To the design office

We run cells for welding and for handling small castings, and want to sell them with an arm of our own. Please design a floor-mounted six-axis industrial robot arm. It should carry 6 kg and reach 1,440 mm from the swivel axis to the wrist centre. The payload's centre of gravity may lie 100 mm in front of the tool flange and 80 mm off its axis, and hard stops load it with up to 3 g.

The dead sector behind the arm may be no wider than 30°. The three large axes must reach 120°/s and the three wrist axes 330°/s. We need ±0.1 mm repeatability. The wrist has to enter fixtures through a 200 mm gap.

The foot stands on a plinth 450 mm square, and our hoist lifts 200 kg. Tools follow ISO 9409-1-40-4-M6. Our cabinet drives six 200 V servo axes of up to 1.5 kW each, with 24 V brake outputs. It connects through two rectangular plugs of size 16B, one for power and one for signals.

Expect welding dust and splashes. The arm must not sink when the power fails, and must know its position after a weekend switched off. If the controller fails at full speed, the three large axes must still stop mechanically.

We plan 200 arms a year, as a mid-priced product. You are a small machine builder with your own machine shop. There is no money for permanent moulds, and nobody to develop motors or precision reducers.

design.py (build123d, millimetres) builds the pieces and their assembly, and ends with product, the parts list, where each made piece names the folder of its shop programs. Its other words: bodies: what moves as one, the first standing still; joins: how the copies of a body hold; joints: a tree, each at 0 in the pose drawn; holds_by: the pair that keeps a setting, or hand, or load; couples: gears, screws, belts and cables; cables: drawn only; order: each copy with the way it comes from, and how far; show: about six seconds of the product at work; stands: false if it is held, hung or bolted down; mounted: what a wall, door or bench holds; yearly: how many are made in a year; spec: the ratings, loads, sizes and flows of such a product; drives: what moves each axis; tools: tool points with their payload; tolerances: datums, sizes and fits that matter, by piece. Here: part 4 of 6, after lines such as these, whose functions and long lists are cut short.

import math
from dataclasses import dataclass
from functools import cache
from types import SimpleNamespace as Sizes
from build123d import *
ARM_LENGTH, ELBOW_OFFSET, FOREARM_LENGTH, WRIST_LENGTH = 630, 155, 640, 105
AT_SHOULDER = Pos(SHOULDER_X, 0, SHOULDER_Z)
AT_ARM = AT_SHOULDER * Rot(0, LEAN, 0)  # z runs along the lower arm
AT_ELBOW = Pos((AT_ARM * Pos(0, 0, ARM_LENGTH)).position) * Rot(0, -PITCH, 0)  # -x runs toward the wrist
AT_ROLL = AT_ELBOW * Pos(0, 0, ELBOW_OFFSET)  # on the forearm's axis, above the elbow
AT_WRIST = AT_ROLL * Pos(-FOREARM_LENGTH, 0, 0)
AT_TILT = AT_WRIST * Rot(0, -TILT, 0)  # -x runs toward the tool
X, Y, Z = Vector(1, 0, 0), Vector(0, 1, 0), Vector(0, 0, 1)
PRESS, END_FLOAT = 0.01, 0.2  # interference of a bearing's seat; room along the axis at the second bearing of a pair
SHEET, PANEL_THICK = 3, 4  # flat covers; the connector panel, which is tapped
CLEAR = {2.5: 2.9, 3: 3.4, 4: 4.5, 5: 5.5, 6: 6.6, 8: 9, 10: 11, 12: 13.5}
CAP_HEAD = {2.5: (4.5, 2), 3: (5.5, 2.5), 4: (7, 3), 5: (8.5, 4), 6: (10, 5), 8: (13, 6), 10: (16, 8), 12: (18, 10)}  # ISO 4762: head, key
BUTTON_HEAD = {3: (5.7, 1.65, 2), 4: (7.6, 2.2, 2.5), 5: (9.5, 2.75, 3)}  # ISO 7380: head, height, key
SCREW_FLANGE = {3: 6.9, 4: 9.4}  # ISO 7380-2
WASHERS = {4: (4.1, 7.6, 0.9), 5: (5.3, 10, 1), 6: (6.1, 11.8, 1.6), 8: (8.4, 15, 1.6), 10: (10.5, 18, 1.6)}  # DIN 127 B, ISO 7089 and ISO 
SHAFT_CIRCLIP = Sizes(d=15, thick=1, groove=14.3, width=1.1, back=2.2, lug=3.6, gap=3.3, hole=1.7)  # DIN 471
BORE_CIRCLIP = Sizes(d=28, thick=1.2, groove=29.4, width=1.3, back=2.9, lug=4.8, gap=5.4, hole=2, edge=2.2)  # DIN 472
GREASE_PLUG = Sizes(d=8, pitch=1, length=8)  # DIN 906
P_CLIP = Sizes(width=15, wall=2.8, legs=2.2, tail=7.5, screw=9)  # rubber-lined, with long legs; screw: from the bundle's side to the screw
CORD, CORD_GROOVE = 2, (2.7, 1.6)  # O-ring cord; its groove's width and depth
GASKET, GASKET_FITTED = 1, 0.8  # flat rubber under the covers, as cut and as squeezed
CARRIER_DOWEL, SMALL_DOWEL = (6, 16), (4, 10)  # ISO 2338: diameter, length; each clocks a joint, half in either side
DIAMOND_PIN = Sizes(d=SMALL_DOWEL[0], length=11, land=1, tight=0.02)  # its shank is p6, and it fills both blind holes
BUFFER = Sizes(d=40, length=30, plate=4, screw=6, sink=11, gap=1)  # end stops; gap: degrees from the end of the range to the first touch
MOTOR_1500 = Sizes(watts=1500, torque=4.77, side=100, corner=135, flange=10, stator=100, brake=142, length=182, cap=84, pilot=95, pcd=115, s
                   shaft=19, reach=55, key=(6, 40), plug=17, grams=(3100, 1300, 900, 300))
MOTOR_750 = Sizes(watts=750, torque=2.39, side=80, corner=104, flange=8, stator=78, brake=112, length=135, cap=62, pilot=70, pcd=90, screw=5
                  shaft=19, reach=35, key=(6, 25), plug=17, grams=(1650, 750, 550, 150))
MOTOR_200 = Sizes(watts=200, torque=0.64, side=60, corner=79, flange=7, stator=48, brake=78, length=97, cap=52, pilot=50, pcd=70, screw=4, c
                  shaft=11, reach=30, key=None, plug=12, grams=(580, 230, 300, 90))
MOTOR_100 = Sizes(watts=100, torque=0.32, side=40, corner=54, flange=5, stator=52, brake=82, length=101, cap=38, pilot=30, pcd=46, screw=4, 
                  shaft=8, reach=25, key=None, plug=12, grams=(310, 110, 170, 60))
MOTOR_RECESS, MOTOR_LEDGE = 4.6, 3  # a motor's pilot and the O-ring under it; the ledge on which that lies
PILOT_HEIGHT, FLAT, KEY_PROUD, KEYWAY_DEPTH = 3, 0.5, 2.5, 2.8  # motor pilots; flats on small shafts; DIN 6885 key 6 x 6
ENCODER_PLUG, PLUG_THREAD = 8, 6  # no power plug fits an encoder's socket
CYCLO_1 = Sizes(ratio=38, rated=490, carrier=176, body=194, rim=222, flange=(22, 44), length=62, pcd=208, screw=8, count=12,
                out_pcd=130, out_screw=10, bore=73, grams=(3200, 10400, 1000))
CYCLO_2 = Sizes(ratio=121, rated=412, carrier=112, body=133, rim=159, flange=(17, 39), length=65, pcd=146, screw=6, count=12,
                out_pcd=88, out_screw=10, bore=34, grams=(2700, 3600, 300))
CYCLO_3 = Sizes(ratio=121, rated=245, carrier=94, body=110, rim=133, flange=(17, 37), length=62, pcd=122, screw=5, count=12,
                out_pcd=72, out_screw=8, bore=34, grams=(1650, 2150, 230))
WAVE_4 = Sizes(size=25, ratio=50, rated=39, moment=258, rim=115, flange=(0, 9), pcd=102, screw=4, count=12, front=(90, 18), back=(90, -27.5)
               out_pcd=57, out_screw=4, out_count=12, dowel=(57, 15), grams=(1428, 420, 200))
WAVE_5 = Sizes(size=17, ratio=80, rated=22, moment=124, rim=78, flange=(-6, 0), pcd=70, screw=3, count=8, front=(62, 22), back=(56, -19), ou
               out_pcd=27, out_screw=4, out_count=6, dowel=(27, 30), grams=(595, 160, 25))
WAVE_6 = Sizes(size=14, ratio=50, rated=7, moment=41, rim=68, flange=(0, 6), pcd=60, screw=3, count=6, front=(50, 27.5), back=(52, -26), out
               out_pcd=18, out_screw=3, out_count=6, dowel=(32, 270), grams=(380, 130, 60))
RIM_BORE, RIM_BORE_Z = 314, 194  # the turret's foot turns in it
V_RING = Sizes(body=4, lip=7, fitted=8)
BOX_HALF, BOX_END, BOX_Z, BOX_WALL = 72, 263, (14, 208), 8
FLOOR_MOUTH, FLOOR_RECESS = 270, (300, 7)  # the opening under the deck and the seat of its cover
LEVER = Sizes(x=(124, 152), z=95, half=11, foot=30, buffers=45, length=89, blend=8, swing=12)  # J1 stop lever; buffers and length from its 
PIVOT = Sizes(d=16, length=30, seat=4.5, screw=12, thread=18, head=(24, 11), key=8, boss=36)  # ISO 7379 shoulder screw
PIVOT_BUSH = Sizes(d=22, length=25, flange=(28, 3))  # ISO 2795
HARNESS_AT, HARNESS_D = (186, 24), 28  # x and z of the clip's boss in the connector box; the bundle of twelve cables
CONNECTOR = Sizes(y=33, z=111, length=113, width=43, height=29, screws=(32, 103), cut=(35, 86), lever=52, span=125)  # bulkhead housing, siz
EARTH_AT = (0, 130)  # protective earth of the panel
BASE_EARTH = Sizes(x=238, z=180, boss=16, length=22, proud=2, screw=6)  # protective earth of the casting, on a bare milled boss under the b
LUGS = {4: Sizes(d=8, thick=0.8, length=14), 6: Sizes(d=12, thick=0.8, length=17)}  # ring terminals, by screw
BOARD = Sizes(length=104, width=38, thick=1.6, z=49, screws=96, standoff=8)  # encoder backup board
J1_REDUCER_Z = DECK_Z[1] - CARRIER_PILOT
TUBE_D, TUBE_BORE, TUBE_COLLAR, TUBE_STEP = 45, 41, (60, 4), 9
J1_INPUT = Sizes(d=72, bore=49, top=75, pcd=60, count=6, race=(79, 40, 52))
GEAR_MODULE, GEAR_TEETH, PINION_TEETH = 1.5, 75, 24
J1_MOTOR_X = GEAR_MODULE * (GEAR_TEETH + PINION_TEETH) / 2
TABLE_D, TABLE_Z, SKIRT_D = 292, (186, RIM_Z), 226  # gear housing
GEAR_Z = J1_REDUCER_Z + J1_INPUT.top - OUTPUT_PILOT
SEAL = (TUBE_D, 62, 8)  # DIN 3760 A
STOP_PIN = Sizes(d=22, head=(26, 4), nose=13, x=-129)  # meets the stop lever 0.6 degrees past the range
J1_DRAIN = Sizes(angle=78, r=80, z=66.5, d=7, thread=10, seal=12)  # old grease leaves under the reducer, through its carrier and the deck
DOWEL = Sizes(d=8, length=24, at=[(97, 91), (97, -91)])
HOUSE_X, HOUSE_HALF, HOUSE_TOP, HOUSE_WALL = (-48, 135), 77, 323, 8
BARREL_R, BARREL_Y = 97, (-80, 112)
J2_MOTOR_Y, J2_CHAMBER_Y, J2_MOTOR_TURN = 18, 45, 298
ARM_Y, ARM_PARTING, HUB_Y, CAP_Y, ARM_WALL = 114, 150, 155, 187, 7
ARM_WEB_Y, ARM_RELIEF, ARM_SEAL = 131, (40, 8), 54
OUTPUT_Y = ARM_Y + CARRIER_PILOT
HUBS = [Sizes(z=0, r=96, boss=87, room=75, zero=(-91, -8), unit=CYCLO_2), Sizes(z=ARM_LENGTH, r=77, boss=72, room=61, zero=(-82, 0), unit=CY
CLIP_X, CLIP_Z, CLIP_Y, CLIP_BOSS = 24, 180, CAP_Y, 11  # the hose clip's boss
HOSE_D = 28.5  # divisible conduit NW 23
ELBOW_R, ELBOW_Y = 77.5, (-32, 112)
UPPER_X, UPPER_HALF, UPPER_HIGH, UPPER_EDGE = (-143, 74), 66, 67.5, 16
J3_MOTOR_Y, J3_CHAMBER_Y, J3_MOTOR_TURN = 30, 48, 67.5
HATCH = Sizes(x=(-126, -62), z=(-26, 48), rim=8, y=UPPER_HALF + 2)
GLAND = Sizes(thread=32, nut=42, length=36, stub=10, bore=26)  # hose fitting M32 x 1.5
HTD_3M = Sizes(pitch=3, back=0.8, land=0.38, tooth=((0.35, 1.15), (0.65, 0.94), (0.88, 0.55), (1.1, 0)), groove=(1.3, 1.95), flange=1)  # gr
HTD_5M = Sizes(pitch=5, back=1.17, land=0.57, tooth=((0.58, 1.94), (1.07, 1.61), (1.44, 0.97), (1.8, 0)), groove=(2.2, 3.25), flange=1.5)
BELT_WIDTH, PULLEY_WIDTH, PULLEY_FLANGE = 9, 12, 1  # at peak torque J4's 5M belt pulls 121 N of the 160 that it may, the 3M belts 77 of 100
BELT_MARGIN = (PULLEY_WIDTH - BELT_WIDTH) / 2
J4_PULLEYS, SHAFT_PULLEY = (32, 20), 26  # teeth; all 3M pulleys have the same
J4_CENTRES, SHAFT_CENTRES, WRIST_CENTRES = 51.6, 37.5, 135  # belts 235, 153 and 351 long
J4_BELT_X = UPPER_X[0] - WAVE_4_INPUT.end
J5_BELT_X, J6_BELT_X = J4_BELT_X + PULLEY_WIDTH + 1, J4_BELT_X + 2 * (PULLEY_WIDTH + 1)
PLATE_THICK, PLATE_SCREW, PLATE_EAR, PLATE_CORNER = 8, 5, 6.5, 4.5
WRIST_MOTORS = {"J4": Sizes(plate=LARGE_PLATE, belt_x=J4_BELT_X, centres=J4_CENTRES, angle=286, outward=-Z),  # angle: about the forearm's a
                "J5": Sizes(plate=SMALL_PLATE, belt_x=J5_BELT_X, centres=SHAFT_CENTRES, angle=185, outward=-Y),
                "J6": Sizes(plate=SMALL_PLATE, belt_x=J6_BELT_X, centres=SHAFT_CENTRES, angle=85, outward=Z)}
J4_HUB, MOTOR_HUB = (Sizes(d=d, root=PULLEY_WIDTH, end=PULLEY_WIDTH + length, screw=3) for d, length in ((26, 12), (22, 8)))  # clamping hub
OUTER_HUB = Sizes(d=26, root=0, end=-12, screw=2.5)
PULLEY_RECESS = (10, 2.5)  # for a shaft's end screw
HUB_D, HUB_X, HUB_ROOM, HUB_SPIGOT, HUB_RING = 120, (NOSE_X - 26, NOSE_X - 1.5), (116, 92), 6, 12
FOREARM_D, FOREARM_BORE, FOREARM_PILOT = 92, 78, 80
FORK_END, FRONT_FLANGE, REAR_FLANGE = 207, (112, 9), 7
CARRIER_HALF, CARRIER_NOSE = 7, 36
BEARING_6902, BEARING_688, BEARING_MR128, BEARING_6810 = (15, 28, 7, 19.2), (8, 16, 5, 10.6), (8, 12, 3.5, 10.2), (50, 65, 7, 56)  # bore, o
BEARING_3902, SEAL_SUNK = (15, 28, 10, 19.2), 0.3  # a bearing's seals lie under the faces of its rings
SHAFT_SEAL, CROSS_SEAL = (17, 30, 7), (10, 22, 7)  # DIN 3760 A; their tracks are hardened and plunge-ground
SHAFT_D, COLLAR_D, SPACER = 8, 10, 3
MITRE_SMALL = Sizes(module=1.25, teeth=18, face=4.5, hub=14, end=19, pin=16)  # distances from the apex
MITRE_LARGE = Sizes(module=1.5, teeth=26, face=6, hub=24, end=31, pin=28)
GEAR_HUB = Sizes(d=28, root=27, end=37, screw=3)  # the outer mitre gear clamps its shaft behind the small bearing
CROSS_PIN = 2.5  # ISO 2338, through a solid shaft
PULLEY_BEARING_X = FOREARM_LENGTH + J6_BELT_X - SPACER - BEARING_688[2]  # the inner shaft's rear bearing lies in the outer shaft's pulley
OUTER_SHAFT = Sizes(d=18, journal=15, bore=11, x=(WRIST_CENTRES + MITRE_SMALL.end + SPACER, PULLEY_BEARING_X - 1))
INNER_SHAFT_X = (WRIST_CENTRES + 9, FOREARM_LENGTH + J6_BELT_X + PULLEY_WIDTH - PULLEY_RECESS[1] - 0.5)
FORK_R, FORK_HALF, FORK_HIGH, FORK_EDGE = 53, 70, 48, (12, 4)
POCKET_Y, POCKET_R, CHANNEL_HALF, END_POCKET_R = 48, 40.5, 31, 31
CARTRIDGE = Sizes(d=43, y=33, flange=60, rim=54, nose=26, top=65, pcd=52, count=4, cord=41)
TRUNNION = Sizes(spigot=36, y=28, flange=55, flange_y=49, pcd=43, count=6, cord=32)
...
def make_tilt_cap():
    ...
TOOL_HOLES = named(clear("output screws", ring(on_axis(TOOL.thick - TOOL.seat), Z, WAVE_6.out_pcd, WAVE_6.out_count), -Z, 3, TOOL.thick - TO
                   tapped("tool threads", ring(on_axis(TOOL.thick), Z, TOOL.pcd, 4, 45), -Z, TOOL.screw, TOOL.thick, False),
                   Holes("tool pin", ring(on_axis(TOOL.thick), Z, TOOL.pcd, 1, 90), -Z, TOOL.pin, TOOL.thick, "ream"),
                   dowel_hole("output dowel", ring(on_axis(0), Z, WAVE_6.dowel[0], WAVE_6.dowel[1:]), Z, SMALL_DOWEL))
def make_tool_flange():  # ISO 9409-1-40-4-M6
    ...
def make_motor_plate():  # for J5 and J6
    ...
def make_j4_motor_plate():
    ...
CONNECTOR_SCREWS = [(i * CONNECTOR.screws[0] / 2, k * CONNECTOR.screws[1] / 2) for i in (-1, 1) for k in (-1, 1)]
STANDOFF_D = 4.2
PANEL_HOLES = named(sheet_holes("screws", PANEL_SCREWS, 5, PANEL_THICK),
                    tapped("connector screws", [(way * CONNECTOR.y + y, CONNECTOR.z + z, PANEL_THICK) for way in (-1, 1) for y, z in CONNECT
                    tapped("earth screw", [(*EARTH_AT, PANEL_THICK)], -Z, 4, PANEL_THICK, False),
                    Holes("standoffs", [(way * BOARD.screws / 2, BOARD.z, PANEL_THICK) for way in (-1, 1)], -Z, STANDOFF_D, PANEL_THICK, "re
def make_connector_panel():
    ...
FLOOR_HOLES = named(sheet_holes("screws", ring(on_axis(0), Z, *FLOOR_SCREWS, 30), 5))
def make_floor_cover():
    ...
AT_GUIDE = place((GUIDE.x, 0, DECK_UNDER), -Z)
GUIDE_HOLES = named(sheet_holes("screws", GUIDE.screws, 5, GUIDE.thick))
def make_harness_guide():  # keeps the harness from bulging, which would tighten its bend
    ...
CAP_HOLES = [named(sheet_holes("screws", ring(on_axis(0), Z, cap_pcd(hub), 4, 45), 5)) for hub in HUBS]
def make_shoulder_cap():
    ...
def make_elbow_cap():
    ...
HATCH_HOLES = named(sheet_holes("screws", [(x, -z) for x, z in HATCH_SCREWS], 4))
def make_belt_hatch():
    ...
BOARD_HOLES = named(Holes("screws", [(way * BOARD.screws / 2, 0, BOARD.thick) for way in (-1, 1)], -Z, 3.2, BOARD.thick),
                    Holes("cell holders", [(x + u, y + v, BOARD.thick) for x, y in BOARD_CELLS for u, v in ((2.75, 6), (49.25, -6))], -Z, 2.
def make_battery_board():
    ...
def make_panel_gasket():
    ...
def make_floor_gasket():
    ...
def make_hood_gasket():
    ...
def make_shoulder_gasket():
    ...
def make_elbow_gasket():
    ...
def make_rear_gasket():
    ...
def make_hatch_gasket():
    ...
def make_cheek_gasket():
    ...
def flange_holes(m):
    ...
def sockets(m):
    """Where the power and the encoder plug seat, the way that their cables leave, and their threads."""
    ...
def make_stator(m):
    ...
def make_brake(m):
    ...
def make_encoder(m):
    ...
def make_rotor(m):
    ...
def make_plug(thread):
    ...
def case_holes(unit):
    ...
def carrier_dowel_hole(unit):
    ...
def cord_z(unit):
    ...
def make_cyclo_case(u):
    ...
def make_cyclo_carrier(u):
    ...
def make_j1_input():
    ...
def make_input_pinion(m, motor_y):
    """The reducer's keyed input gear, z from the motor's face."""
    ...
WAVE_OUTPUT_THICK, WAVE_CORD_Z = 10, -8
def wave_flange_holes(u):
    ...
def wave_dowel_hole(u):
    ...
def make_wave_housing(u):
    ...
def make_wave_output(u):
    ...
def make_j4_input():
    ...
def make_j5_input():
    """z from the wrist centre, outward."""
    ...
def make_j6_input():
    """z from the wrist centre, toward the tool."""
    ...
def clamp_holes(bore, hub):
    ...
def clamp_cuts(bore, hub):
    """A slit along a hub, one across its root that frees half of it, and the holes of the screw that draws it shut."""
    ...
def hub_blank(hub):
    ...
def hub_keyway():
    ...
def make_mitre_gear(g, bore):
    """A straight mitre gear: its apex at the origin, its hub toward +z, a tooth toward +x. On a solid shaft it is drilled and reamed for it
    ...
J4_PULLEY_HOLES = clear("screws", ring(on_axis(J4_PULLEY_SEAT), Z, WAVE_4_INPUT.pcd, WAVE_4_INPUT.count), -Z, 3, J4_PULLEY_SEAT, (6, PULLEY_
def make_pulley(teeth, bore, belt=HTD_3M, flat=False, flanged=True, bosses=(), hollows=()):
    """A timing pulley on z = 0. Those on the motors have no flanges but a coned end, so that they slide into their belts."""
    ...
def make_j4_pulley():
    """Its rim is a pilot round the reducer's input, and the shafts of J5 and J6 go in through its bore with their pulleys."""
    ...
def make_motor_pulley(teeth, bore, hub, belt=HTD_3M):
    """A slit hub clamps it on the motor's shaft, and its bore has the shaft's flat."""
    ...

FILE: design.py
def make_outer_shaft_pulley():
    """It is keyed and clamped to the outer shaft, and holds the inner shaft's floating bearing under its belt."""
    floor, bore = PULLEY_BEARING_X - FOREARM_LENGTH - J5_BELT_X - END_FLOAT, OUTER_SHAFT.journal
    return make_pulley(SHAFT_PULLEY, bore, bosses=[hub_blank(OUTER_HUB)], hollows=[rod(on_axis(floor), Z, BEARING_688[1], PULLEY_WIDTH), hub_keyway(), *clamp_cuts(bore, OUTER_HUB)])


def make_end_pulley():
    """It sits on a shaft's flat, under a sunk end screw."""
    return make_pulley(SHAFT_PULLEY, SHAFT_D, flat=True, hollows=[rod(on_axis(PULLEY_WIDTH), -Z, *PULLEY_RECESS)])


IDLER_WHEEL = (*idler_at(), -BEARING_3902[1] / 2 - HTD_3M.back)
BELTS = {  # profile; wheels, clockwise: x, y, pitch radius (negative on the belt's back)
    "J4 belt": (HTD_5M, [(x, 0, pitch_radius(teeth, HTD_5M)) for x, teeth in zip((0, J4_CENTRES), J4_PULLEYS)]),
    "Shaft belt": (HTD_3M, [(0, 0, pitch_radius(SHAFT_PULLEY)), (SHAFT_CENTRES, 0, pitch_radius(SHAFT_PULLEY))]),
    "Wrist belt": (HTD_3M, [(0, 0, pitch_radius(SHAFT_PULLEY)), IDLER_WHEEL, (WRIST_CENTRES, 0, pitch_radius(SHAFT_PULLEY))])}


def belt_line(wheels, h=0.0):
    """The arcs and straight runs of a belt, h outside its pitch line."""
    pairs = list(zip(wheels, wheels[1:] + wheels[:1]))
    normals = [math.degrees(math.atan2(y2 - y1, x2 - x1) + math.acos((r1 - r2) / math.hypot(x2 - x1, y2 - y1))) for (x1, y1, r1), (x2, y2, r2) in pairs]
    on = lambda wheel, angle: Vector(wheel[:2]) + Vector(polar(wheel[2] + h, angle))
    edges = []
    for (wheel, after), come, go in zip(pairs, normals[-1:] + normals, normals):
        middle = come - (come - go) % 360 / 2 if wheel[2] > 0 else come + (go - come) % 360 / 2
        edges += [Edge.make_three_point_arc(on(wheel, come), on(wheel, middle), on(wheel, go)), Edge.make_line(on(wheel, go), on(after, go))]
    return edges


def belt_teeth(name):
    profile, wheels = BELTS[name]
    return round(sum(edge.length for edge in belt_line(wheels)) / profile.pitch)


def make_belt(name):
    """An endless timing belt round its wheels."""
    profile, wheels = BELTS[name]
    line = belt_line(wheels)
    lengths = [edge.length for edge in line]

    def inside(s, h):
        for edge, length in zip(line, lengths):
            if s <= length:
                return edge @ (s / length) + (edge % (s / length)).cross(Z) * h
            s -= length

    tooth, step = [(-u, h) for u, h in profile.tooth[::-1]] + list(profile.tooth), sum(lengths) / belt_teeth(name)
    back = Face(Wire(belt_line(wheels, profile.back)))
    with BuildPart() as belt:
        with BuildSketch(Plane.XY.offset(BELT_MARGIN)):
            add(back if back.normal_at().Z > 0 else -back)
            Polygon(*[inside((k + 0.5) * step + u, profile.land + h) for k in range(belt_teeth(name)) for u, h in tooth][::-1], align=None, mode=Mode.SUBTRACT)
        extrude(amount=BELT_WIDTH)
    return belt.part


def make_inner_ring(bearing):
    bore, _, width, inner = bearing
    return revolved(section((bore, 0), (inner, 0), (inner, width), (bore, width), lead=0.2))


def make_outer_ring(bearing):
    _, outside, width, inner = bearing
    bore, land, near, far = inner + 0.2, (inner + outside) / 2, SEAL_SUNK, width - SEAL_SUNK
    return revolved(section((bore, near), (land, near), (land, 0), (outside, 0), (outside, width), (land, width), (land, far), (bore, far), lead=0.2))


def make_circlip(clip):
    """As it sits on its groove's floor: it thins toward its two lugs, which have holes for the pliers."""
    floor, way = clip.groove / 2, math.copysign(1, clip.d - clip.groove)
    eyes, across = floor + way * (clip.lug - clip.hole), clip.gap / 2 + clip.hole
    edges = sorted([(floor, 0), (floor + way * 0.8 * clip.back, way * 0.2 * clip.back)], reverse=True)  # radius and offset
    with BuildSketch() as lugs:
        Circle(max(floor, floor + way * clip.lug))
        Circle(min(floor, floor + way * clip.lug), mode=Mode.SUBTRACT)
        Rectangle(2 * (across + clip.hole), clip.d, align=(Align.CENTER, Align.MAX), mode=Mode.INTERSECT)
    with BuildPart() as circlip:
        with BuildSketch():
            for (r, off), mode in zip(edges, (Mode.ADD, Mode.SUBTRACT)):
                with Locations((0, off)):
                    Circle(r, mode=mode)
            add(lugs.sketch)
            Rectangle(clip.gap, clip.d, align=(Align.CENTER, Align.MAX), mode=Mode.SUBTRACT)
            with Locations(*[(side * across, -math.sqrt(eyes ** 2 - across ** 2)) for side in (-1, 1)]):
                Circle(clip.hole / 2, mode=Mode.SUBTRACT)
        extrude(amount=clip.thick)
    return circlip.part


def make_o_ring(bore):
    with BuildPart() as cord:
        Torus((bore + CORD) / 2, CORD / 2)
    return cord.part


def make_lip_seal(seal):
    """Its open side, which faces the grease, lies on z = 0."""
    shaft, d, width = seal
    return revolved([(d / 2, 0), (d / 2, width), (shaft / 2 + 1, width), (shaft / 2 - 0.2, 2), (shaft / 2 + 1.5, 1), (shaft / 2 + 2.5, width - 2), (d / 2 - 1.5, width - 2), (d / 2 - 1.5, 0)])


def make_v_ring():
    """Its lip runs on z = 0."""
    r, v = slip(TABLE_D) / 2, V_RING
    return revolved([(r, v.fitted), (r, v.fitted / 2 - 1), (r + v.lip - 1, -0.2), (r + v.lip, 0.6), (r + 1.5, v.fitted / 2), (r + v.body, v.fitted / 2), (r + v.body, v.fitted)])


# ================================================================ Bought fasteners and fittings
def hexagon(across, z, height):
    return Solid.extrude(face_of([(*polar(across / math.sqrt(3), 60 * k), z) for k in range(6)]), Z * height)


@cache
def make_screw(standard, d, length):
    """The face that bears on the work lies on z = 0, the shank points to -z."""
    tip = [(0, -length), (0.4 * d, -length), (d / 2, 0.1 * d - length), (d / 2, 0)]
    if standard == "ISO4762":
        (head, key), high = CAP_HEAD[d], d
        top = [(head / 2, 0), (head / 2, 0.9 * high), (head / 2 - 0.1 * high, high)]
    elif standard in ("ISO4026", "DIN906"):
        key, high, top = d / 2, 0, []
    else:
        head, high, key = BUTTON_HEAD[d]
        rim = (SCREW_FLANGE[d] if standard == "ISO7380-2" else head) / 2
        top = [(rim, 0), (rim, 0.15 * high), (0.45 * head, 0.45 * high), (0.35 * head, 0.8 * high), (0.22 * head, high)]
    with BuildPart() as screw:
        with BuildSketch(Plane.XZ):
            Polygon(*tip, *top, (0, high), align=None)
        revolve(axis=Axis.Z)
        add(hexagon(key, high - 0.45 * d, d), mode=Mode.SUBTRACT)
    return screw.part


@cache
def make_pin(d, length):
    return revolved(section((0, 0), (d, 0), (d, length), (0, length), lead=0.1 * d))


def make_diamond_pin():
    """Its shank is pressed into the forearm hub. Its head is relieved toward the hub's pilot, and only clocks the J4 reducer's output."""
    d, shank, length = DIAMOND_PIN.d, DIAMOND_PIN.d + DIAMOND_PIN.tight, DIAMOND_PIN.length
    with BuildPart() as pin:
        add(revolved(section((0, -length / 2), (d, -length / 2), (d, 0), (shank, 1), (shank, length / 2), (0, length / 2), lead=0.1 * d)))
        with BuildSketch():
            Circle(d)
            land, waist = DIAMOND_PIN.land / 2, 0.35 * d
            half = [(land, -d / 2), (waist, 0), (land, d / 2)]
            Polygon(*half, *[(-x, -y) for x, y in half], align=None, mode=Mode.SUBTRACT)
        extrude(amount=-length / 2, mode=Mode.SUBTRACT)
    return pin.part


def make_buffer():
    """A polyurethane pad bonded to a steel plate, on which the screw's head bears deep under the face. Both are one piece"""
    b = BUFFER
    return revolved(section((CLEAR[b.screw], 0), (b.d, 0), (b.d, b.length), (b.sink, b.length), (b.sink, b.plate), (CLEAR[b.screw], b.plate), lead=1))


def make_pivot_screw():
    """The face under its head lies on z = 0."""
    p, (head, high), shoulder = PIVOT, PIVOT.head, slip(PIVOT.d)
    with BuildPart() as screw:
        add(turned(section((0, -p.length - p.thread), (p.screw, -p.length - p.thread), (p.screw, -p.length), (shoulder, -p.length), (shoulder, 0), (head, 0), (head, high), (0, high))))
        add(hexagon(p.key, high / 2, high), mode=Mode.SUBTRACT)
    return screw.part


def make_pivot_bush():
    """Its flange's outer face lies on z = 0."""
    b, (flange, thick) = PIVOT_BUSH, PIVOT_BUSH.flange
    return revolved(section((PIVOT.d, -b.length), (b.d, -b.length), (b.d, -thick), (flange, -thick), (flange, 0), (PIVOT.d, 0)))


def make_standoff():
    return revolved([(1.5, 0), (STANDOFF_D / 2, 0), (STANDOFF_D / 2, BOARD.standoff), (1.5, BOARD.standoff)])


def make_earth_lug(screw):
    size = LUGS[screw]
    with BuildPart() as lug:
        add([rod(on_axis(0), Z, size.d, size.thick), brick((0, size.length), (-2, 2), (0, size.thick)), rod((size.length - 6, 0, 2.2), X, 4.2, 6)])
        add(rod(on_axis(0), Z, CLEAR[screw], size.thick), mode=Mode.SUBTRACT)
    return lug.part


def make_hose_fitting():
    g = GLAND
    with BuildPart() as fitting:
        add(turned(section((0, -g.stub), (g.thread, -g.stub), (g.thread, 0), (g.nut - 6, 0), (g.nut - 6, g.length), (0, g.length), lead=1.5)))
        add(hexagon(g.nut - 4, 0, 8))
        add(rod(on_axis(-g.stub), Z, g.bore, g.stub + g.length), mode=Mode.SUBTRACT)
    return fitting.part


def make_washer(screw):
    bore, outside, thick = WASHERS[screw]
    return revolved([(bore / 2, 0), (outside / 2, 0), (outside / 2, thick), (bore / 2, thick)])


def clip_loop(d):
    return d / 2 + P_CLIP.wall


def make_p_clip(d):
    """Its legs lie on z = 0 round the screw, and the bundle runs along y."""
    reach, half = d / 2 + P_CLIP.screw, P_CLIP.width / 2
    with BuildPart() as clip:
        add(brick((-reach, P_CLIP.tail), (-half, half), (0, P_CLIP.legs)))
        add(rod((-reach, -half, clip_loop(d)), Y, 2 * clip_loop(d), P_CLIP.width))
        add([rod((-reach, -half, clip_loop(d)), Y, d, P_CLIP.width), rod(on_axis(0), Z, 6.4, P_CLIP.legs)], mode=Mode.SUBTRACT)
    return clip.part


CONNECTOR_FLANGE, CONNECTOR_TAIL = 4, 18
CONNECTOR_HOLES = named(clear("screws", [(x, y, CONNECTOR_FLANGE) for x, y in CONNECTOR_SCREWS], -Z, 4, CONNECTOR_FLANGE))


def make_connector():
    """A bulkhead housing with its insert and two locking levers, on z = 0."""
    c = CONNECTOR
    wall = c.cut[1] / 2 + 5
    with BuildPart() as housing:
        with BuildSketch():
            RectangleRounded(c.width, c.length, 4)
        extrude(amount=CONNECTOR_FLANGE)
        with BuildSketch():
            RectangleRounded(c.width, 2 * wall, 5)
        extrude(amount=c.height)
        add(brick((3 - c.width / 2, c.width / 2 - 3), (3 - wall, wall - 3), (c.height - 8, c.height)), mode=Mode.SUBTRACT)
        add(brick((2 - c.cut[0] / 2, c.cut[0] / 2 - 2), (4 - c.cut[1] / 2, c.cut[1] / 2 - 4), (-CONNECTOR_TAIL, c.height - 2)))  # insert
        lever = [(wall - 16, 12), (wall - 4, 12), (c.span / 2, c.height - 8), (c.span / 2, c.height + 3), (wall + 2, c.height + 4), (wall - 6, c.lever - 4), (14, c.lever + 2),
                 (14, c.lever - 10), (20, c.lever - 12), (22, c.lever - 6), (wall - 16, c.lever - 10)]
        for way in (-1, 1):
            for x in (-c.width / 2 - 3, c.width / 2):
                add(Solid.extrude(face_of([(x, way * y, z) for y, z in lever]), X * 3))
            add(brick((-8, 8), sorted((way * (c.span / 2 - 7), way * c.span / 2)), (c.height - 8, c.height + 3)))
            add(rod((-c.width / 2, way * (c.span / 2 - 1.5), c.height + 1), X, 2.6, c.width))
        cut(CONNECTOR_HOLES)
    return housing.part


# ================================================================ Where the pieces stand
ON_GASKET = Pos(0, 0, GASKET_FITTED)
AT_GASKETS = {"Panel": [place((BOX_END, 0, 0), X)], "Floor": [place((0, 0, FLOOR_RECESS[1]), -Z)], "Hood": [Pos(0, 0, HOUSE_TOP)], "Shoulder": [AT_SHOULDER * place((0, BARREL_Y[0], 0), -Y)],
              "Elbow": [AT_ELBOW * place((0, ELBOW_Y[0], 0), -Y)], "Rear": [AT_ROLL * place((UPPER_X[1], 0, 0), X)], "Hatch": [AT_ROLL * place((0, HATCH.y, 0), Y)],
              "Cheek": [AT_WRIST * place((0, way * FORK_HALF, 0), Y * way) for way in (1, -1)]}
AT_PANEL, AT_FLOOR, AT_REAR, AT_HATCH, *AT_CHEEKS = (at * ON_GASKET for name in ("Panel", "Floor", "Rear", "Hatch", "Cheek") for at in AT_GASKETS[name])

AT_SHOULDER_COVER, AT_ELBOW_COVER = (frame * Pos(0, -GASKET_FITTED, 0) for frame in (AT_SHOULDER, AT_ELBOW))
AT_CONNECTORS = [AT_PANEL * Pos(way * CONNECTOR.y, CONNECTOR.z, PANEL_THICK) for way in (-1, 1)]
AT_BOARD = AT_PANEL * place((0, BOARD.z, PANEL_THICK - BOARD.standoff), -Z)
AT_EARTH, AT_BASE_EARTH = AT_PANEL * place((*EARTH_AT, 0), -Z, -Y), place(BASE_HOLES["earth screw"].mouths[0], X, -Y)
AT_HARNESS_CLIPS = [place(BASE_HOLES["clip screw"].mouths[0] + Z * BASE_HOLES["clip screw"].depth, Z, Y), AT_BRACKET * place(BRACKET_HOLES["clip screw"].mouths[0], X)]
AT_LEVER, AT_PIVOT = (place((x, 0, LEVER.z), X) for x in (LEVER.x[0], PIVOT_X))
AT_J1, AT_TABLE, AT_GEAR = Pos(0, 0, J1_REDUCER_Z), Pos(0, 0, TABLE_Z[1]), Pos(0, 0, GEAR_Z)
AT_J1_MOTOR = place((J1_MOTOR_X, 0, TABLE_Z[1]), -Z, -X)
AT_J1_ROTOR = AT_J1_MOTOR * Rot(0, 0, 180 / PINION_TEETH)
AT_J2, AT_J2_CARRIER = (frame * place((0, OUTPUT_Y, 0), -Y) for frame in (AT_SHOULDER, AT_ARM))
AT_J2_MOTOR = place(about_shoulder(J2_MOTOR_Y, 0, 0), Y, about_shoulder(0, 1, J2_MOTOR_TURN) - about_shoulder(0, 0, 0))
AT_J3, AT_J3_CARRIER = AT_ELBOW * place((0, OUTPUT_Y, 0), -Y), AT_ARM * place((0, OUTPUT_Y, ARM_LENGTH), -Y)
AT_J3_MOTOR = AT_ELBOW * Rot(0, -J3_MOTOR_TURN, 0) * place((0, J3_MOTOR_Y, 0), Y)
AT_CAPS = [AT_ARM * place((0, CAP_Y, hub.z), Y) for hub in HUBS]
AT_CLIP = AT_ARM * place((CLIP_X, CLIP_Y, CLIP_Z), Y)
AT_BUFFERS = [AT_LEVER * place((way * LEVER.half, LEVER.buffers, LEVER_THICK / 2), X * way) for way in (1, -1)] + AT_J2_BUFFERS + [AT_ELBOW * at for at in AT_J3_BUFFERS]
AT_FITTINGS = [place(TURRET_HOLES["hose fitting"].mouths[0], Y), AT_ELBOW * place(ELBOW_HOLES["hose fitting"].mouths[0], Y)]


def along_roll(x, way=X, toward=None):
    return AT_ROLL * place((x, 0, 0), way, toward)


def along_wrist(x):
    return AT_WRIST * place((x, 0, 0), X)


AT_J4 = along_roll(UPPER_X[0], way=-X)
AT_MOTOR = {joint: AT_ELBOW * wrist_motor_place(w) for joint, w in WRIST_MOTORS.items()}
AT_MOTOR_PULLEY = {joint: AT_MOTOR[joint] * place((0, 0, w.plate.motor.reach + BELT_MARGIN), -Z) for joint, w in WRIST_MOTORS.items()}
AT_BELT = {joint: along_roll(w.belt_x, toward=Vector(0, *polar(1, w.angle))) for joint, w in WRIST_MOTORS.items()}
AT_HUB, AT_TUBE, AT_APEX = along_wrist(HUB_X[0]), along_wrist(FORK_END), along_wrist(WRIST_CENTRES)
AT_OUTER, AT_INNER = along_wrist(OUTER_SHAFT.x[0]), along_wrist(INNER_SHAFT_X[0])
AT_FAR, AT_NEAR = (AT_WRIST * place((WRIST_CENTRES, 0, 0), way, Z) for way in (Y, -Y))
AT_J5, AT_J5_INPUT = AT_WRIST * place((0, POCKET_Y, 0), -Y), AT_WRIST * place((0, 0, 0), Y, Z)
AT_J5_OUTPUT, AT_TRUNNION, AT_TILT_SHAFT = AT_TILT * place((0, POCKET_Y, 0), -Y), AT_TILT * place((0, 0, 0), -Y), AT_TILT * place((0, 0, 0), -Y, Z)
AT_CROSS = [AT_FAR, AT_NEAR, AT_TILT_SHAFT]
AT_WRIST_PULLEYS = [frame * Pos(0, 0, WRIST_BELT_Y) for frame in (*AT_CROSS, AT_J5_INPUT)]
AT_IDLERS = [AT_WRIST * place((idler_at()[0], way * POCKET_Y, idler_at()[1]), Y * way) for way in (1, -1)]
AT_J6, AT_J6_INPUT, AT_TILT_CAP = AT_TILT * place((TILT_X[0], 0, 0), -X), AT_TILT * place((0, 0, 0), -X), AT_TILT * place((TILT_X[1], 0, 0), X)
AT_TOOL = AT_J6 * Pos(0, 0, WAVE_6.output[1])
AT_688 = [frame * Pos(0, 0, z) for frame in AT_CROSS for z in CROSS_BEARINGS] + [along_wrist(PULLEY_BEARING_X)]
AT_3902 = [frame * Pos(0, 0, IDLER_SEAT) for frame in AT_IDLERS]
AT_6902 = [along_wrist(x) for x in SHAFT_BEARING_X]
AT_6810 = AT_TRUNNION * Pos(0, 0, TRUNNION_BEARING_Y)
AT_SPACERS = [frame * Pos(0, 0, CARTRIDGE.top) for frame in AT_CROSS] + [along_wrist(x) for x in (OUTER_SHAFT.x[0] - SPACER, PULLEY_BEARING_X + BEARING_688[2])]
AT_SMALL_MITRES = [AT_APEX, AT_NEAR, AT_TILT_SHAFT, AT_J6_INPUT]
MOTORS = {"1500 W": (MOTOR_1500, [AT_J1_MOTOR, AT_J2_MOTOR]), "750 W": (MOTOR_750, [AT_J3_MOTOR]), "200 W": (MOTOR_200, [AT_MOTOR["J4"]]), "100 W": (MOTOR_100, [AT_MOTOR["J5"], AT_MOTOR["J6"]])}


def through(holes, *frames):
    """Where the heads bear when screws go through these holes."""
    return [frame * place(m, -holes.way) for frame in frames or [Location()] for m in holes.mouths]


def across(frame, z):
    """The middle of a pin that lies across a shaft."""
    return frame * place((0, 0, z), Y)


def on_washers(places, screw):
    return [at * Pos(0, 0, WASHERS[screw][2]) for at in places]


AT_WASHERS = {joint: through(ARM_HOLES[f"{joint} carrier screws"], AT_ARM) for joint in ("J2", "J3")}
AT_PLATE_WASHERS = [AT_MOTOR[joint] * place((*ear, 0), -Z) for joint, w in WRIST_MOTORS.items() for ear in plate_ears(w.plate)]
AT_LUG_TOP, AT_BASE_LUG_TOP = AT_EARTH * Pos(0, 0, LUGS[4].thick), AT_BASE_EARTH * Pos(0, 0, LUGS[BASE_EARTH.screw].thick)
CAP, BUTTON, GRUB, FLANGED, TAPER = "ISO4762", "ISO7380", "ISO4026", "ISO7380-2", "DIN906"
# Cap screws are of class 12.9. All screws go in with medium thread locker, and the grease plugs with thread sealant.
SCREWS = {  # standard, thread, length, places
    "J1 carrier screw": (CAP, 10, 35, through(BASE_HOLES["carrier screws"])),
    "J1 case screw": (CAP, 8, 35, through(case_holes(CYCLO_1), AT_J1)),
    "Centre gear screw": (CAP, 5, 25, through(CENTRE_GEAR_HOLES["screws"], AT_GEAR)),
    "Large motor screw": (CAP, 8, 20, through(flange_holes(MOTOR_1500), AT_J1_MOTOR, AT_J2_MOTOR)),
    "Pinion set screw": (GRUB, 6, 6, [frame * place((-MOTOR_1500.shaft / 2 - 6, 0, SET_SCREW_Z), -X) for frame in (AT_J1_ROTOR, AT_J2_MOTOR, AT_J3_MOTOR)]),
    "Turret screw": (CAP, 12, 30, through(TURRET_HOLES["foot screws"])),
    "Hood screw": (CAP, 5, 16, through(HOOD_HOLES["screws"], ON_GASKET)),
    "J2 case screw": (CAP, 6, 35, through(case_holes(CYCLO_2), AT_J2)),
    "J2 carrier screw": (CAP, 10, 30, on_washers(AT_WASHERS["J2"], 10)),
    "Shoulder cover screw": (CAP, 6, 25, through(SHOULDER_COVER_HOLES["screws"], AT_SHOULDER_COVER)),
    "J3 carrier screw": (CAP, 8, 30, on_washers(AT_WASHERS["J3"], 8)),
    "J3 case screw": (CAP, 5, 30, through(case_holes(CYCLO_3), AT_J3)),
    "J3 motor screw": (CAP, 5, 16, through(flange_holes(MOTOR_750), AT_J3_MOTOR)),
    "Elbow cover screw": (CAP, 5, 60, through(ELBOW_COVER_HOLES["screws"], AT_ELBOW_COVER)),
    "Arm cap screw": (BUTTON, 5, 10, [at for holes, frame in zip(CAP_HOLES, AT_CAPS) for at in through(holes["screws"], frame)]),
    "Buffer screw": (CAP, BUFFER.screw, 12, [frame * Pos(0, 0, BUFFER.plate) for frame in AT_BUFFERS]),
    "Grease plug": (TAPER, GREASE_PLUG.d, GREASE_PLUG.length, through(GEAR_HOUSING_HOLES["grease plugs"], AT_TABLE) + through(TURRET_HOLES["grease plug"]) + through(ELBOW_HOLES["grease plug"], AT_ELBOW)
                    + through(ARM_HOLES["J2 grease plug"], AT_ARM) + through(ARM_HOLES["J3 grease plug"], AT_ARM)
                    + through(BASE_HOLES["drain plug"])),  # J1 to J3 each have an inlet on one side of the reducer and an outlet on the other, and J1 a vent
    "Deck plug": (TAPER, GREASE_PLUG.d, GREASE_PLUG.length, through(BASE_HOLES["deck plugs"])),
    "Nose plug": (TAPER, GREASE_PLUG.d, GREASE_PLUG.length, through(ELBOW_HOLES["nose plugs"], AT_ELBOW)),
    "Wrist grease plug": (GRUB, 6, 8, [at for side in ("near", "far") for at in through(FORK_HOLES[f"{side} grease plug"], AT_WRIST)]
                          + through(TILT_HOLES["grease plug"], AT_TILT) + through(TILT_CAP_HOLES["grease plug"], AT_TILT_CAP)),  # an inlet and an outlet for each gear room
    "Clip screw": (CAP, 6, 10, [frame * Pos(0, 0, P_CLIP.legs) for frame in (AT_CLIP, *AT_HARNESS_CLIPS)]),
    "Bracket screw": (CAP, 5, 12, through(BRACKET_HOLES["screws"], AT_BRACKET)),
    "Guide screw": (BUTTON, 5, 10, through(GUIDE_HOLES["screws"], AT_GUIDE)),
    "J4 unit screw": (CAP, WAVE_4.screw, 20, through(wave_flange_holes(WAVE_4), AT_J4)),
    "J4 pulley screw": (CAP, 3, 10, through(J4_PULLEY_HOLES, along_roll(J4_BELT_X))),
    "Plate screw": (CAP, PLATE_SCREW, 25, on_washers(AT_PLATE_WASHERS, PLATE_SCREW)),
    "J4 motor screw": (CAP, 4, 14, through(flange_holes(MOTOR_200), AT_MOTOR["J4"])),
    "Small motor screw": (CAP, 4, 12, through(flange_holes(MOTOR_100), AT_MOTOR["J5"], AT_MOTOR["J6"])),
    "Hatch screw": (BUTTON, 4, 10, through(HATCH_HOLES["screws"], AT_HATCH)),
    "Rear cover screw": (BUTTON, 4, 12, through(REAR_COVER_HOLES["screws"], AT_REAR)),
    "Hub screw": (CAP, 4, 16, through(FOREARM_HUB_HOLES["output screws"], AT_HUB)),
    "Tube screw": (CAP, 5, 16, through(FOREARM_TUBE_HOLES["hub screws"], AT_TUBE)),
    "Fork screw": (CAP, 4, 16, through(FOREARM_TUBE_HOLES["fork screws"], AT_TUBE)),
    "Cartridge screw": (CAP, 3, 10, through(CARTRIDGE_HOLES["screws"], AT_FAR, AT_NEAR)),
    "Idler screw": (FLANGED, 4, 40, through(IDLER_HOLES["screw"], *AT_IDLERS)),  # its flange also holds the bearing on the post
    "Cheek screw": (CAP, 4, 10, through(CHEEK_HOLES["screws"], *AT_CHEEKS)),
    "J5 unit screw": (CAP, 3, 12, through(wave_flange_holes(WAVE_5), AT_J5)),
    "J5 output screw": (CAP, 4, 12, through(TILT_HOLES["J5 screws"], AT_TILT)),
    "Trunnion screw": (CAP, 3, 20, through(TRUNNION_HOLES["screws"], AT_TRUNNION)),
    "Tilt cap screw": (BUTTON, 3, 10, through(TILT_CAP_HOLES["screws"], AT_TILT_CAP)),
    "J6 unit screw": (CAP, 3, 12, through(wave_flange_holes(WAVE_6), AT_J6)),
    "Flange screw": (CAP, 3, 10, through(TOOL_HOLES["output screws"], AT_TOOL)),
    "Pulley end screw": (FLANGED, 4, 8, [frame * Pos(0, 0, PULLEY_WIDTH - PULLEY_RECESS[1]) for frame in (*AT_WRIST_PULLEYS, along_roll(J6_BELT_X))]),
    "Clamp screw": (CAP, 3, 10, through(clamp_holes(MOTOR_200.shaft, J4_HUB)["screw"], AT_MOTOR_PULLEY["J4"])
                    + through(clamp_holes(MOTOR_100.shaft, MOTOR_HUB)["screw"], AT_MOTOR_PULLEY["J5"], AT_MOTOR_PULLEY["J6"])
                    + through(clamp_holes(OUTER_SHAFT.journal, GEAR_HUB)["screw"], AT_APEX)),
    "Small clamp screw": (CAP, OUTER_HUB.screw, 8, through(clamp_holes(OUTER_SHAFT.journal, OUTER_HUB)["screw"], along_roll(J5_BELT_X))),
    "Panel screw": (BUTTON, 5, 10, through(PANEL_HOLES["screws"], AT_PANEL)),
    "Connector screw": (CAP, 4, 8, through(CONNECTOR_HOLES["screws"], *AT_CONNECTORS)),
    "Earth screw": (CAP, 4, 6, on_washers([AT_LUG_TOP], 4)),
    "Base earth screw": (CAP, BASE_EARTH.screw, 12, on_washers([AT_BASE_LUG_TOP], BASE_EARTH.screw)),
    "Board screw": (BUTTON, 3, 6, through(BOARD_HOLES["screws"], AT_BOARD)),
    "Floor screw": (BUTTON, 5, 10, through(FLOOR_HOLES["screws"], AT_FLOOR)),
}
AT_DIAMOND_PIN = AT_J4 * Rot(0, 0, WAVE_4.dowel[1]) * Pos(WAVE_4.dowel[0] / 2, 0, WAVE_4.output[1])
PINS = {  # diameter, length, places of their middles
    "Dowel": (DOWEL.d, DOWEL.length, [Pos(x, y, TABLE_Z[1]) for x, y in DOWEL.at]),
    "Carrier dowel": (*CARRIER_DOWEL, [at for u, frame in ((CYCLO_1, AT_J1), (CYCLO_2, AT_J2_CARRIER), (CYCLO_3, AT_J3_CARRIER)) for at in through(carrier_dowel_hole(u), frame)]),
    "Small dowel": (*SMALL_DOWEL, [at for u, frame in ((WAVE_5, AT_J5_OUTPUT), (WAVE_6, AT_J6)) for at in through(wave_dowel_hole(u), frame)]
                    + through(FOREARM_HUB_HOLES["tube dowel"], AT_HUB) + through(FORK_HOLES["flange dowel"], AT_WRIST)),
    "Mitre pin": (CROSS_PIN, MITRE_SMALL.hub, [across(frame, MITRE_SMALL.pin) for frame in AT_SMALL_MITRES]),
    "J5 mitre pin": (CROSS_PIN, MITRE_LARGE.hub, [across(AT_FAR, MITRE_LARGE.pin)]),
}
O_RINGS = {  # bore, places
    "J1 case O-ring": (CYCLO_1.body - 4, [AT_J1 * Pos(0, 0, cord_z(CYCLO_1))]),
    "J2 case O-ring": (CYCLO_2.body - 4, [AT_J2 * Pos(0, 0, cord_z(CYCLO_2))]),
    "J3 case O-ring": (CYCLO_3.body - 4, [AT_J3 * Pos(0, 0, cord_z(CYCLO_3))]),
    "J4 unit O-ring": (WAVE_4.back[0] - 4, [AT_J4 * Pos(0, 0, WAVE_CORD_Z)]),
    "J6 unit O-ring": (WAVE_6.back[0] - 4, [AT_J6 * Pos(0, 0, WAVE_CORD_Z)]),
    "Large motor O-ring": (MOTOR_1500.pilot - 4, [frame * Pos(0, 0, (PILOT_HEIGHT + MOTOR_RECESS) / 2) for frame in (AT_J1_MOTOR, AT_J2_MOTOR)]),
    "Tube O-ring": (J1_INPUT.bore - 4, [AT_J1 * Pos(0, 0, TUBE_STEP / 2)]),
    "Drain O-ring": (J1_DRAIN.seal - 4, [Pos(DRAIN_PORT - Z * CORD_GROOVE[1] / 2)]),
    "Arm O-ring": (ARM_SEAL - 4, [AT_ARM * place((0, OUTPUT_Y + CORD_GROOVE[1] / 2, hub.z), Y) for hub in HUBS]),
    "J3 motor O-ring": (MOTOR_750.pilot - 4, [AT_J3_MOTOR * Pos(0, 0, (PILOT_HEIGHT + MOTOR_RECESS) / 2)]),
    "Carrier O-ring": (FOREARM_PILOT - 4, [AT_TUBE * Pos(0, 0, -CARRIER_HALF / 2)]),
    "Cartridge O-ring": (CARTRIDGE.d - 4, [frame * Pos(0, 0, CARTRIDGE.cord) for frame in (AT_FAR, AT_NEAR)]),
    "Trunnion O-ring": (TRUNNION.spigot - 4, [AT_TRUNNION * Pos(0, 0, TRUNNION.cord)]),
    "Cap O-ring": (TILT_BORE[0] - 4, [AT_TILT_CAP * Pos(0, 0, -TILT_CAP.spigot / 2)]),
}


def copies(piece, places):
    return [at * piece for at in places]


def screws(name):
    return copies(make_screw(*SCREWS[name][:3]), SCREWS[name][3])


def pins(name):
    d, length, middles = PINS[name]
    return copies(make_pin(d, length), [at * Pos(0, 0, -length / 2) for at in middles])


def o_rings(name):
    return copies(make_o_ring(O_RINGS[name][0]), O_RINGS[name][1])


def motor_parts(make, size):
    return copies(make(MOTORS[size][0]), MOTORS[size][1])


def plugs(thread):
    return copies(make_plug(thread), [frame * place(at, way) for m, frames in MOTORS.values() for frame in frames for at, way, size in sockets(m) if size == thread])


if __name__ == "__main__":
    assembly = Compound(children=[
        Location() * make_base(),  # Base-1
        AT_PANEL * make_connector_panel(),  # Connector panel-1
        AT_CONNECTORS[0] * make_connector(),  # Connector-1
        AT_CONNECTORS[1] * make_connector(),  # Signal connector-1
        *copies(make_standoff(), [AT_PANEL * place(m, -Z) for m in PANEL_HOLES["standoffs"].mouths]),  # Standoff
        AT_BOARD * make_battery_board(),  # Battery board-1
        AT_EARTH * make_earth_lug(4),  # Earth lug-1
        AT_LUG_TOP * make_washer(4),  # Earth washer-1
        AT_BASE_EARTH * make_earth_lug(BASE_EARTH.screw),  # Base earth lug-1
        AT_BASE_LUG_TOP * make_washer(BASE_EARTH.screw),  # Base earth washer-1
        *copies(make_p_clip(HARNESS_D), AT_HARNESS_CLIPS),  # Harness clip
        AT_BRACKET * make_harness_bracket(),  # Harness bracket-1
        AT_GUIDE * make_harness_guide(),  # Harness guide-1
        AT_LEVER * make_stop_lever(),  # Stop lever-1
        AT_PIVOT * make_pivot_screw(),  # Pivot screw-1

        AT_PIVOT * make_pivot_bush(),  # Pivot bush-1
        AT_FLOOR * make_floor_cover(),  # Floor cover-1
        AT_J1 * make_cable_tube(),  # Cable tube-1
        AT_J1 * make_tube_liner(),  # Tube liner-1
        AT_J1 * make_cyclo_carrier(CYCLO_1),  # J1 reducer carrier-1
        AT_J1 * make_cyclo_case(CYCLO_1),  # J1 reducer case-1
        AT_J1 * make_j1_input(),  # J1 reducer input-1
        AT_GEAR * make_centre_gear(),  # Centre gear-1
        AT_J1_ROTOR * make_j1_pinion(),  # J1 pinion-1
        AT_TABLE * make_gear_housing(),  # Gear housing-1
        AT_TABLE * Pos(STOP_PIN.x, 0, 0) * make_stop_pin(),  # Stop pin-1
        Pos(0, 0, TABLE_Z[0]) * make_lip_seal(SEAL),  # Lip seal-1
        Pos(0, 0, RIM_BORE_Z) * make_v_ring(),  # V-ring-1
        Location() * make_turret(),  # Turret-1
        ON_GASKET * make_j1_hood(),  # J1 hood-1
        AT_SHOULDER_COVER * make_shoulder_cover(),  # Shoulder cover-1
        AT_J2 * make_cyclo_case(CYCLO_2),  # J2 reducer case-1
        AT_J2_CARRIER * make_cyclo_carrier(CYCLO_2),  # J2 reducer carrier-1
        AT_J2_MOTOR * make_input_pinion(MOTOR_1500, J2_MOTOR_Y),  # J2 reducer input-1
        AT_ARM * make_lower_arm(),  # Lower arm-1
        AT_CAPS[0] * make_shoulder_cap(),  # Shoulder cap-1
        AT_CAPS[1] * make_elbow_cap(),  # Elbow cap-1
        *copies(make_washer(10), AT_WASHERS["J2"]),  # J2 washer
        *copies(make_washer(8), AT_WASHERS["J3"]),  # J3 washer
        AT_CLIP * make_p_clip(HOSE_D),  # Hose clip-1
        *copies(make_buffer(), AT_BUFFERS),  # Buffer
        *copies(make_hose_fitting(), AT_FITTINGS),  # Hose fitting
        AT_ELBOW * make_elbow_housing(),  # Elbow housing-1
        AT_ELBOW_COVER * make_elbow_cover(),  # Elbow cover-1
        AT_REAR * make_rear_cover(),  # Rear cover-1
        AT_HATCH * make_belt_hatch(),  # Belt hatch-1
        AT_J3 * make_cyclo_case(CYCLO_3),  # J3 reducer case-1
        AT_J3_CARRIER * make_cyclo_carrier(CYCLO_3),  # J3 reducer carrier-1
        AT_J3_MOTOR * make_input_pinion(MOTOR_750, J3_MOTOR_Y),  # J3 reducer input-1
        *motor_parts(make_stator, "1500 W"),  # Stator 1500 W
        *motor_parts(make_brake, "1500 W"),  # Brake 1500 W
        *motor_parts(make_encoder, "1500 W"),  # Encoder 1500 W
        *copies(make_rotor(MOTOR_1500), [AT_J1_ROTOR, AT_J2_MOTOR]),  # Rotor 1500 W
        *motor_parts(make_stator, "750 W"),  # Stator 750 W
        *motor_parts(make_brake, "750 W"),  # Brake 750 W
        *motor_parts(make_encoder, "750 W"),  # Encoder 750 W
        *motor_parts(make_rotor, "750 W"),  # Rotor 750 W
        *motor_parts(make_stator, "200 W"),  # Stator 200 W
        *motor_parts(make_brake, "200 W"),  # Brake 200 W
        *motor_parts(make_encoder, "200 W"),  # Encoder 200 W
        *motor_parts(make_rotor, "200 W"),  # Rotor 200 W
        *motor_parts(make_stator, "100 W"),  # Stator 100 W
        *motor_parts(make_brake, "100 W"),  # Brake 100 W
        *motor_parts(make_encoder, "100 W"),  # Encoder 100 W
        *motor_parts(make_rotor, "100 W"),  # Rotor 100 W
        *plugs(17),  # Plug M17
        *plugs(12),  # Plug M12
        *plugs(ENCODER_PLUG),  # Encoder plug
        AT_J4 * make_wave_housing(WAVE_4),  # J4 reducer housing-1
        AT_J4 * make_wave_output(WAVE_4),  # J4 reducer output-1
        AT_J4 * make_j4_input(),  # J4 reducer input-1
        AT_MOTOR["J4"] * make_j4_motor_plate(),  # J4 motor plate-1
        *copies(make_motor_plate(), [AT_MOTOR["J5"], AT_MOTOR["J6"]]),  # Motor plate
        *copies(make_washer(PLATE_SCREW), AT_PLATE_WASHERS),  # Plate washer
        along_roll(J4_BELT_X) * make_j4_pulley(),  # J4 pulley-1
        AT_MOTOR_PULLEY["J4"] * make_motor_pulley(J4_PULLEYS[1], MOTOR_200.shaft, J4_HUB, HTD_5M),  # J4 motor pulley-1
        along_roll(J5_BELT_X) * make_outer_shaft_pulley(),  # Outer shaft pulley-1
        along_roll(J6_BELT_X) * make_end_pulley(),  # Inner shaft pulley-1
        *copies(make_motor_pulley(SHAFT_PULLEY, MOTOR_100.shaft, MOTOR_HUB), [AT_MOTOR_PULLEY["J5"], AT_MOTOR_PULLEY["J6"]]),  # Motor pulley
        AT_BELT["J4"] * make_belt("J4 belt"),  # J4 belt-1
        *copies(make_belt("Shaft belt"), [AT_BELT["J5"], AT_BELT["J6"]]),  # Shaft belt
        AT_HUB * make_forearm_hub(),  # Forearm hub-1
        AT_TUBE * make_forearm_tube(),  # Forearm tube-1
        AT_TUBE * make_bearing_carrier(),  # Bearing carrier-1
        AT_OUTER * make_outer_shaft(),  # Outer shaft-1
        AT_INNER * make_inner_shaft(),  # Inner shaft-1
        *copies(make_inner_ring(BEARING_6902), AT_6902),  # Shaft bearing inner
        *copies(make_outer_ring(BEARING_6902), AT_6902),  # Shaft bearing outer
        AT_6902[0] * Pos(0, 0, -BORE_CIRCLIP.thick) * make_circlip(BORE_CIRCLIP),  # Bore circlip-1
        AT_6902[1] * Pos(0, 0, BEARING_6902[2]) * make_circlip(SHAFT_CIRCLIP),  # Shaft circlip-1
        *copies(make_hub_key(), [AT_OUTER * at for at in AT_KEYS]),  # Hub key
        AT_OUTER * make_inner_ring(BEARING_MR128),  # Small bearing inner-1
        AT_OUTER * make_outer_ring(BEARING_MR128),  # Small bearing outer-1
        AT_TUBE * Pos(0, 0, SEAL_FLOOR) * make_lip_seal(SHAFT_SEAL),  # Shaft seal-1
        *copies(make_lip_seal(CROSS_SEAL), [frame * Pos(0, 0, CARTRIDGE.y) for frame in AT_CROSS]),  # Cross shaft seal
        AT_WRIST * make_wrist_fork(),  # Wrist fork-1
        *copies(make_cheek_cover(), AT_CHEEKS),  # Cheek cover
        *copies(make_cartridge(), [AT_FAR, AT_NEAR]),  # Cartridge
        AT_FAR * make_j5_cross_shaft(),  # J5 cross shaft-1
        *copies(make_j6_cross_shaft(), [AT_NEAR, AT_TILT_SHAFT]),  # J6 cross shaft
        *copies(make_inner_ring(BEARING_688), AT_688),  # Cross bearing inner
        *copies(make_outer_ring(BEARING_688), AT_688),  # Cross bearing outer
        *copies(make_spacer(), AT_SPACERS),  # Spacer
        *copies(make_bearing_sleeve(), [frame * Pos(0, 0, SLEEVE_Z) for frame in AT_CROSS]),  # Bearing sleeve
        *copies(make_idler_post(), AT_IDLERS),  # Idler post
        *copies(make_inner_ring(BEARING_3902), AT_3902),  # Idler bearing inner
        *copies(make_outer_ring(BEARING_3902), AT_3902),  # Idler bearing outer
        AT_APEX * make_mitre_gear(MITRE_LARGE, OUTER_SHAFT.journal),  # Outer mitre gear-1
        AT_FAR * make_mitre_gear(MITRE_LARGE, SHAFT_D),  # J5 mitre gear-1
        *copies(make_mitre_gear(MITRE_SMALL, SHAFT_D), AT_SMALL_MITRES),  # J6 mitre gear
        *copies(make_end_pulley(), AT_WRIST_PULLEYS),  # Wrist pulley
        *copies(make_belt("Wrist belt"), [AT_WRIST * place((0, y, 0), -Y) for y in (WRIST_BELT_Y + PULLEY_WIDTH, -WRIST_BELT_Y)]),  # Wrist belt
        AT_J5 * make_wave_housing(WAVE_5),  # J5 reducer housing-1
        AT_J5_OUTPUT * make_wave_output(WAVE_5),  # J5 reducer output-1
        AT_J5_INPUT * make_j5_input(),  # J5 reducer input-1
        AT_TILT * make_tilt_housing(),  # Tilt housing-1
        AT_TRUNNION * make_trunnion(),  # Trunnion-1
        AT_6810 * make_inner_ring(BEARING_6810),  # Tilt bearing inner-1
        AT_6810 * make_outer_ring(BEARING_6810),  # Tilt bearing outer-1
        AT_TILT_CAP * make_tilt_cap(),  # Tilt cap-1
        AT_J6 * make_wave_housing(WAVE_6),  # J6 reducer housing-1
        AT_J6 * make_wave_output(WAVE_6),  # J6 reducer output-1
        AT_J6_INPUT * make_j6_input(),  # J6 reducer input-1
        AT_TOOL * make_tool_flange(),  # Tool flange-1
        *o_rings("J1 case O-ring"),  # J1 case O-ring
        *o_rings("J2 case O-ring"),  # J2 case O-ring
        *o_rings("J3 case O-ring"),  # J3 case O-ring
        *o_rings("J4 unit O-ring"),  # J4 unit O-ring
        *o_rings("J6 unit O-ring"),  # J6 unit O-ring
        *o_rings("Large motor O-ring"),  # Large motor O-ring
        *o_rings("J3 motor O-ring"),  # J3 motor O-ring
        *o_rings("Tube O-ring"),  # Tube O-ring
        *o_rings("Drain O-ring"),  # Drain O-ring
        *o_rings("Arm O-ring"),  # Arm O-ring
        *o_rings("Carrier O-ring"),  # Carrier O-ring
        *o_rings("Cartridge O-ring"),  # Cartridge O-ring
        *o_rings("Trunnion O-ring"),  # Trunnion O-ring
        *o_rings("Cap O-ring"),  # Cap O-ring
        *copies(make_panel_gasket(), AT_GASKETS["Panel"]),  # Panel gasket
        *copies(make_floor_gasket(), AT_GASKETS["Floor"]),  # Floor gasket
        *copies(make_hood_gasket(), AT_GASKETS["Hood"]),  # Hood gasket
        *copies(make_shoulder_gasket(), AT_GASKETS["Shoulder"]),  # Shoulder gasket
        *copies(make_elbow_gasket(), AT_GASKETS["Elbow"]),  # Elbow gasket
        *copies(make_rear_gasket(), AT_GASKETS["Rear"]),  # Rear gasket
        *copies(make_hatch_gasket(), AT_GASKETS["Hatch"]),  # Hatch gasket
        *copies(make_cheek_gasket(), AT_GASKETS["Cheek"]),  # Cheek gasket
        *pins("Dowel"),  # Dowel
        *pins("Carrier dowel"),  # Carrier dowel
        *pins("Small dowel"),  # Small dowel
        AT_DIAMOND_PIN * make_diamond_pin(),  # Diamond pin-1
        *pins("Mitre pin"),  # Mitre pin
        *pins("J5 mitre pin"),  # J5 mitre pin
        *screws("J1 carrier screw"),  # J1 carrier screw
        *screws("J1 case screw"),  # J1 case screw
        *screws("Centre gear screw"),  # Centre gear screw
        *screws("Large motor screw"),  # Large motor screw
        *screws("Pinion set screw"),  # Pinion set screw
        *screws("Turret screw"),  # Turret screw
        *screws("Hood screw"),  # Hood screw
        *screws("J2 case screw"),  # J2 case screw
        *screws("J2 carrier screw"),  # J2 carrier screw
        *screws("Shoulder cover screw"),  # Shoulder cover screw
        *screws("J3 carrier screw"),  # J3 carrier screw
        *screws("J3 case screw"),  # J3 case screw
        *screws("J3 motor screw"),  # J3 motor screw
        *screws("Elbow cover screw"),  # Elbow cover screw
        *screws("Arm cap screw"),  # Arm cap screw
        *screws("Buffer screw"),  # Buffer screw
        *screws("Grease plug"),  # Grease plug
        *screws("Wrist grease plug"),  # Wrist grease plug
        *screws("Clip screw"),  # Clip screw
        *screws("J4 unit screw"),  # J4 unit screw
        *screws("J4 pulley screw"),  # J4 pulley screw
        *screws("Plate screw"),  # Plate screw
        *screws("J4 motor screw"),  # J4 motor screw
        *screws("Small motor screw"),  # Small motor screw
        *screws("Hatch screw"),  # Hatch screw
        *screws("Rear cover screw"),  # Rear cover screw
        *screws("Hub screw"),  # Hub screw
        *screws("Tube screw"),  # Tube screw
        *screws("Fork screw"),  # Fork screw
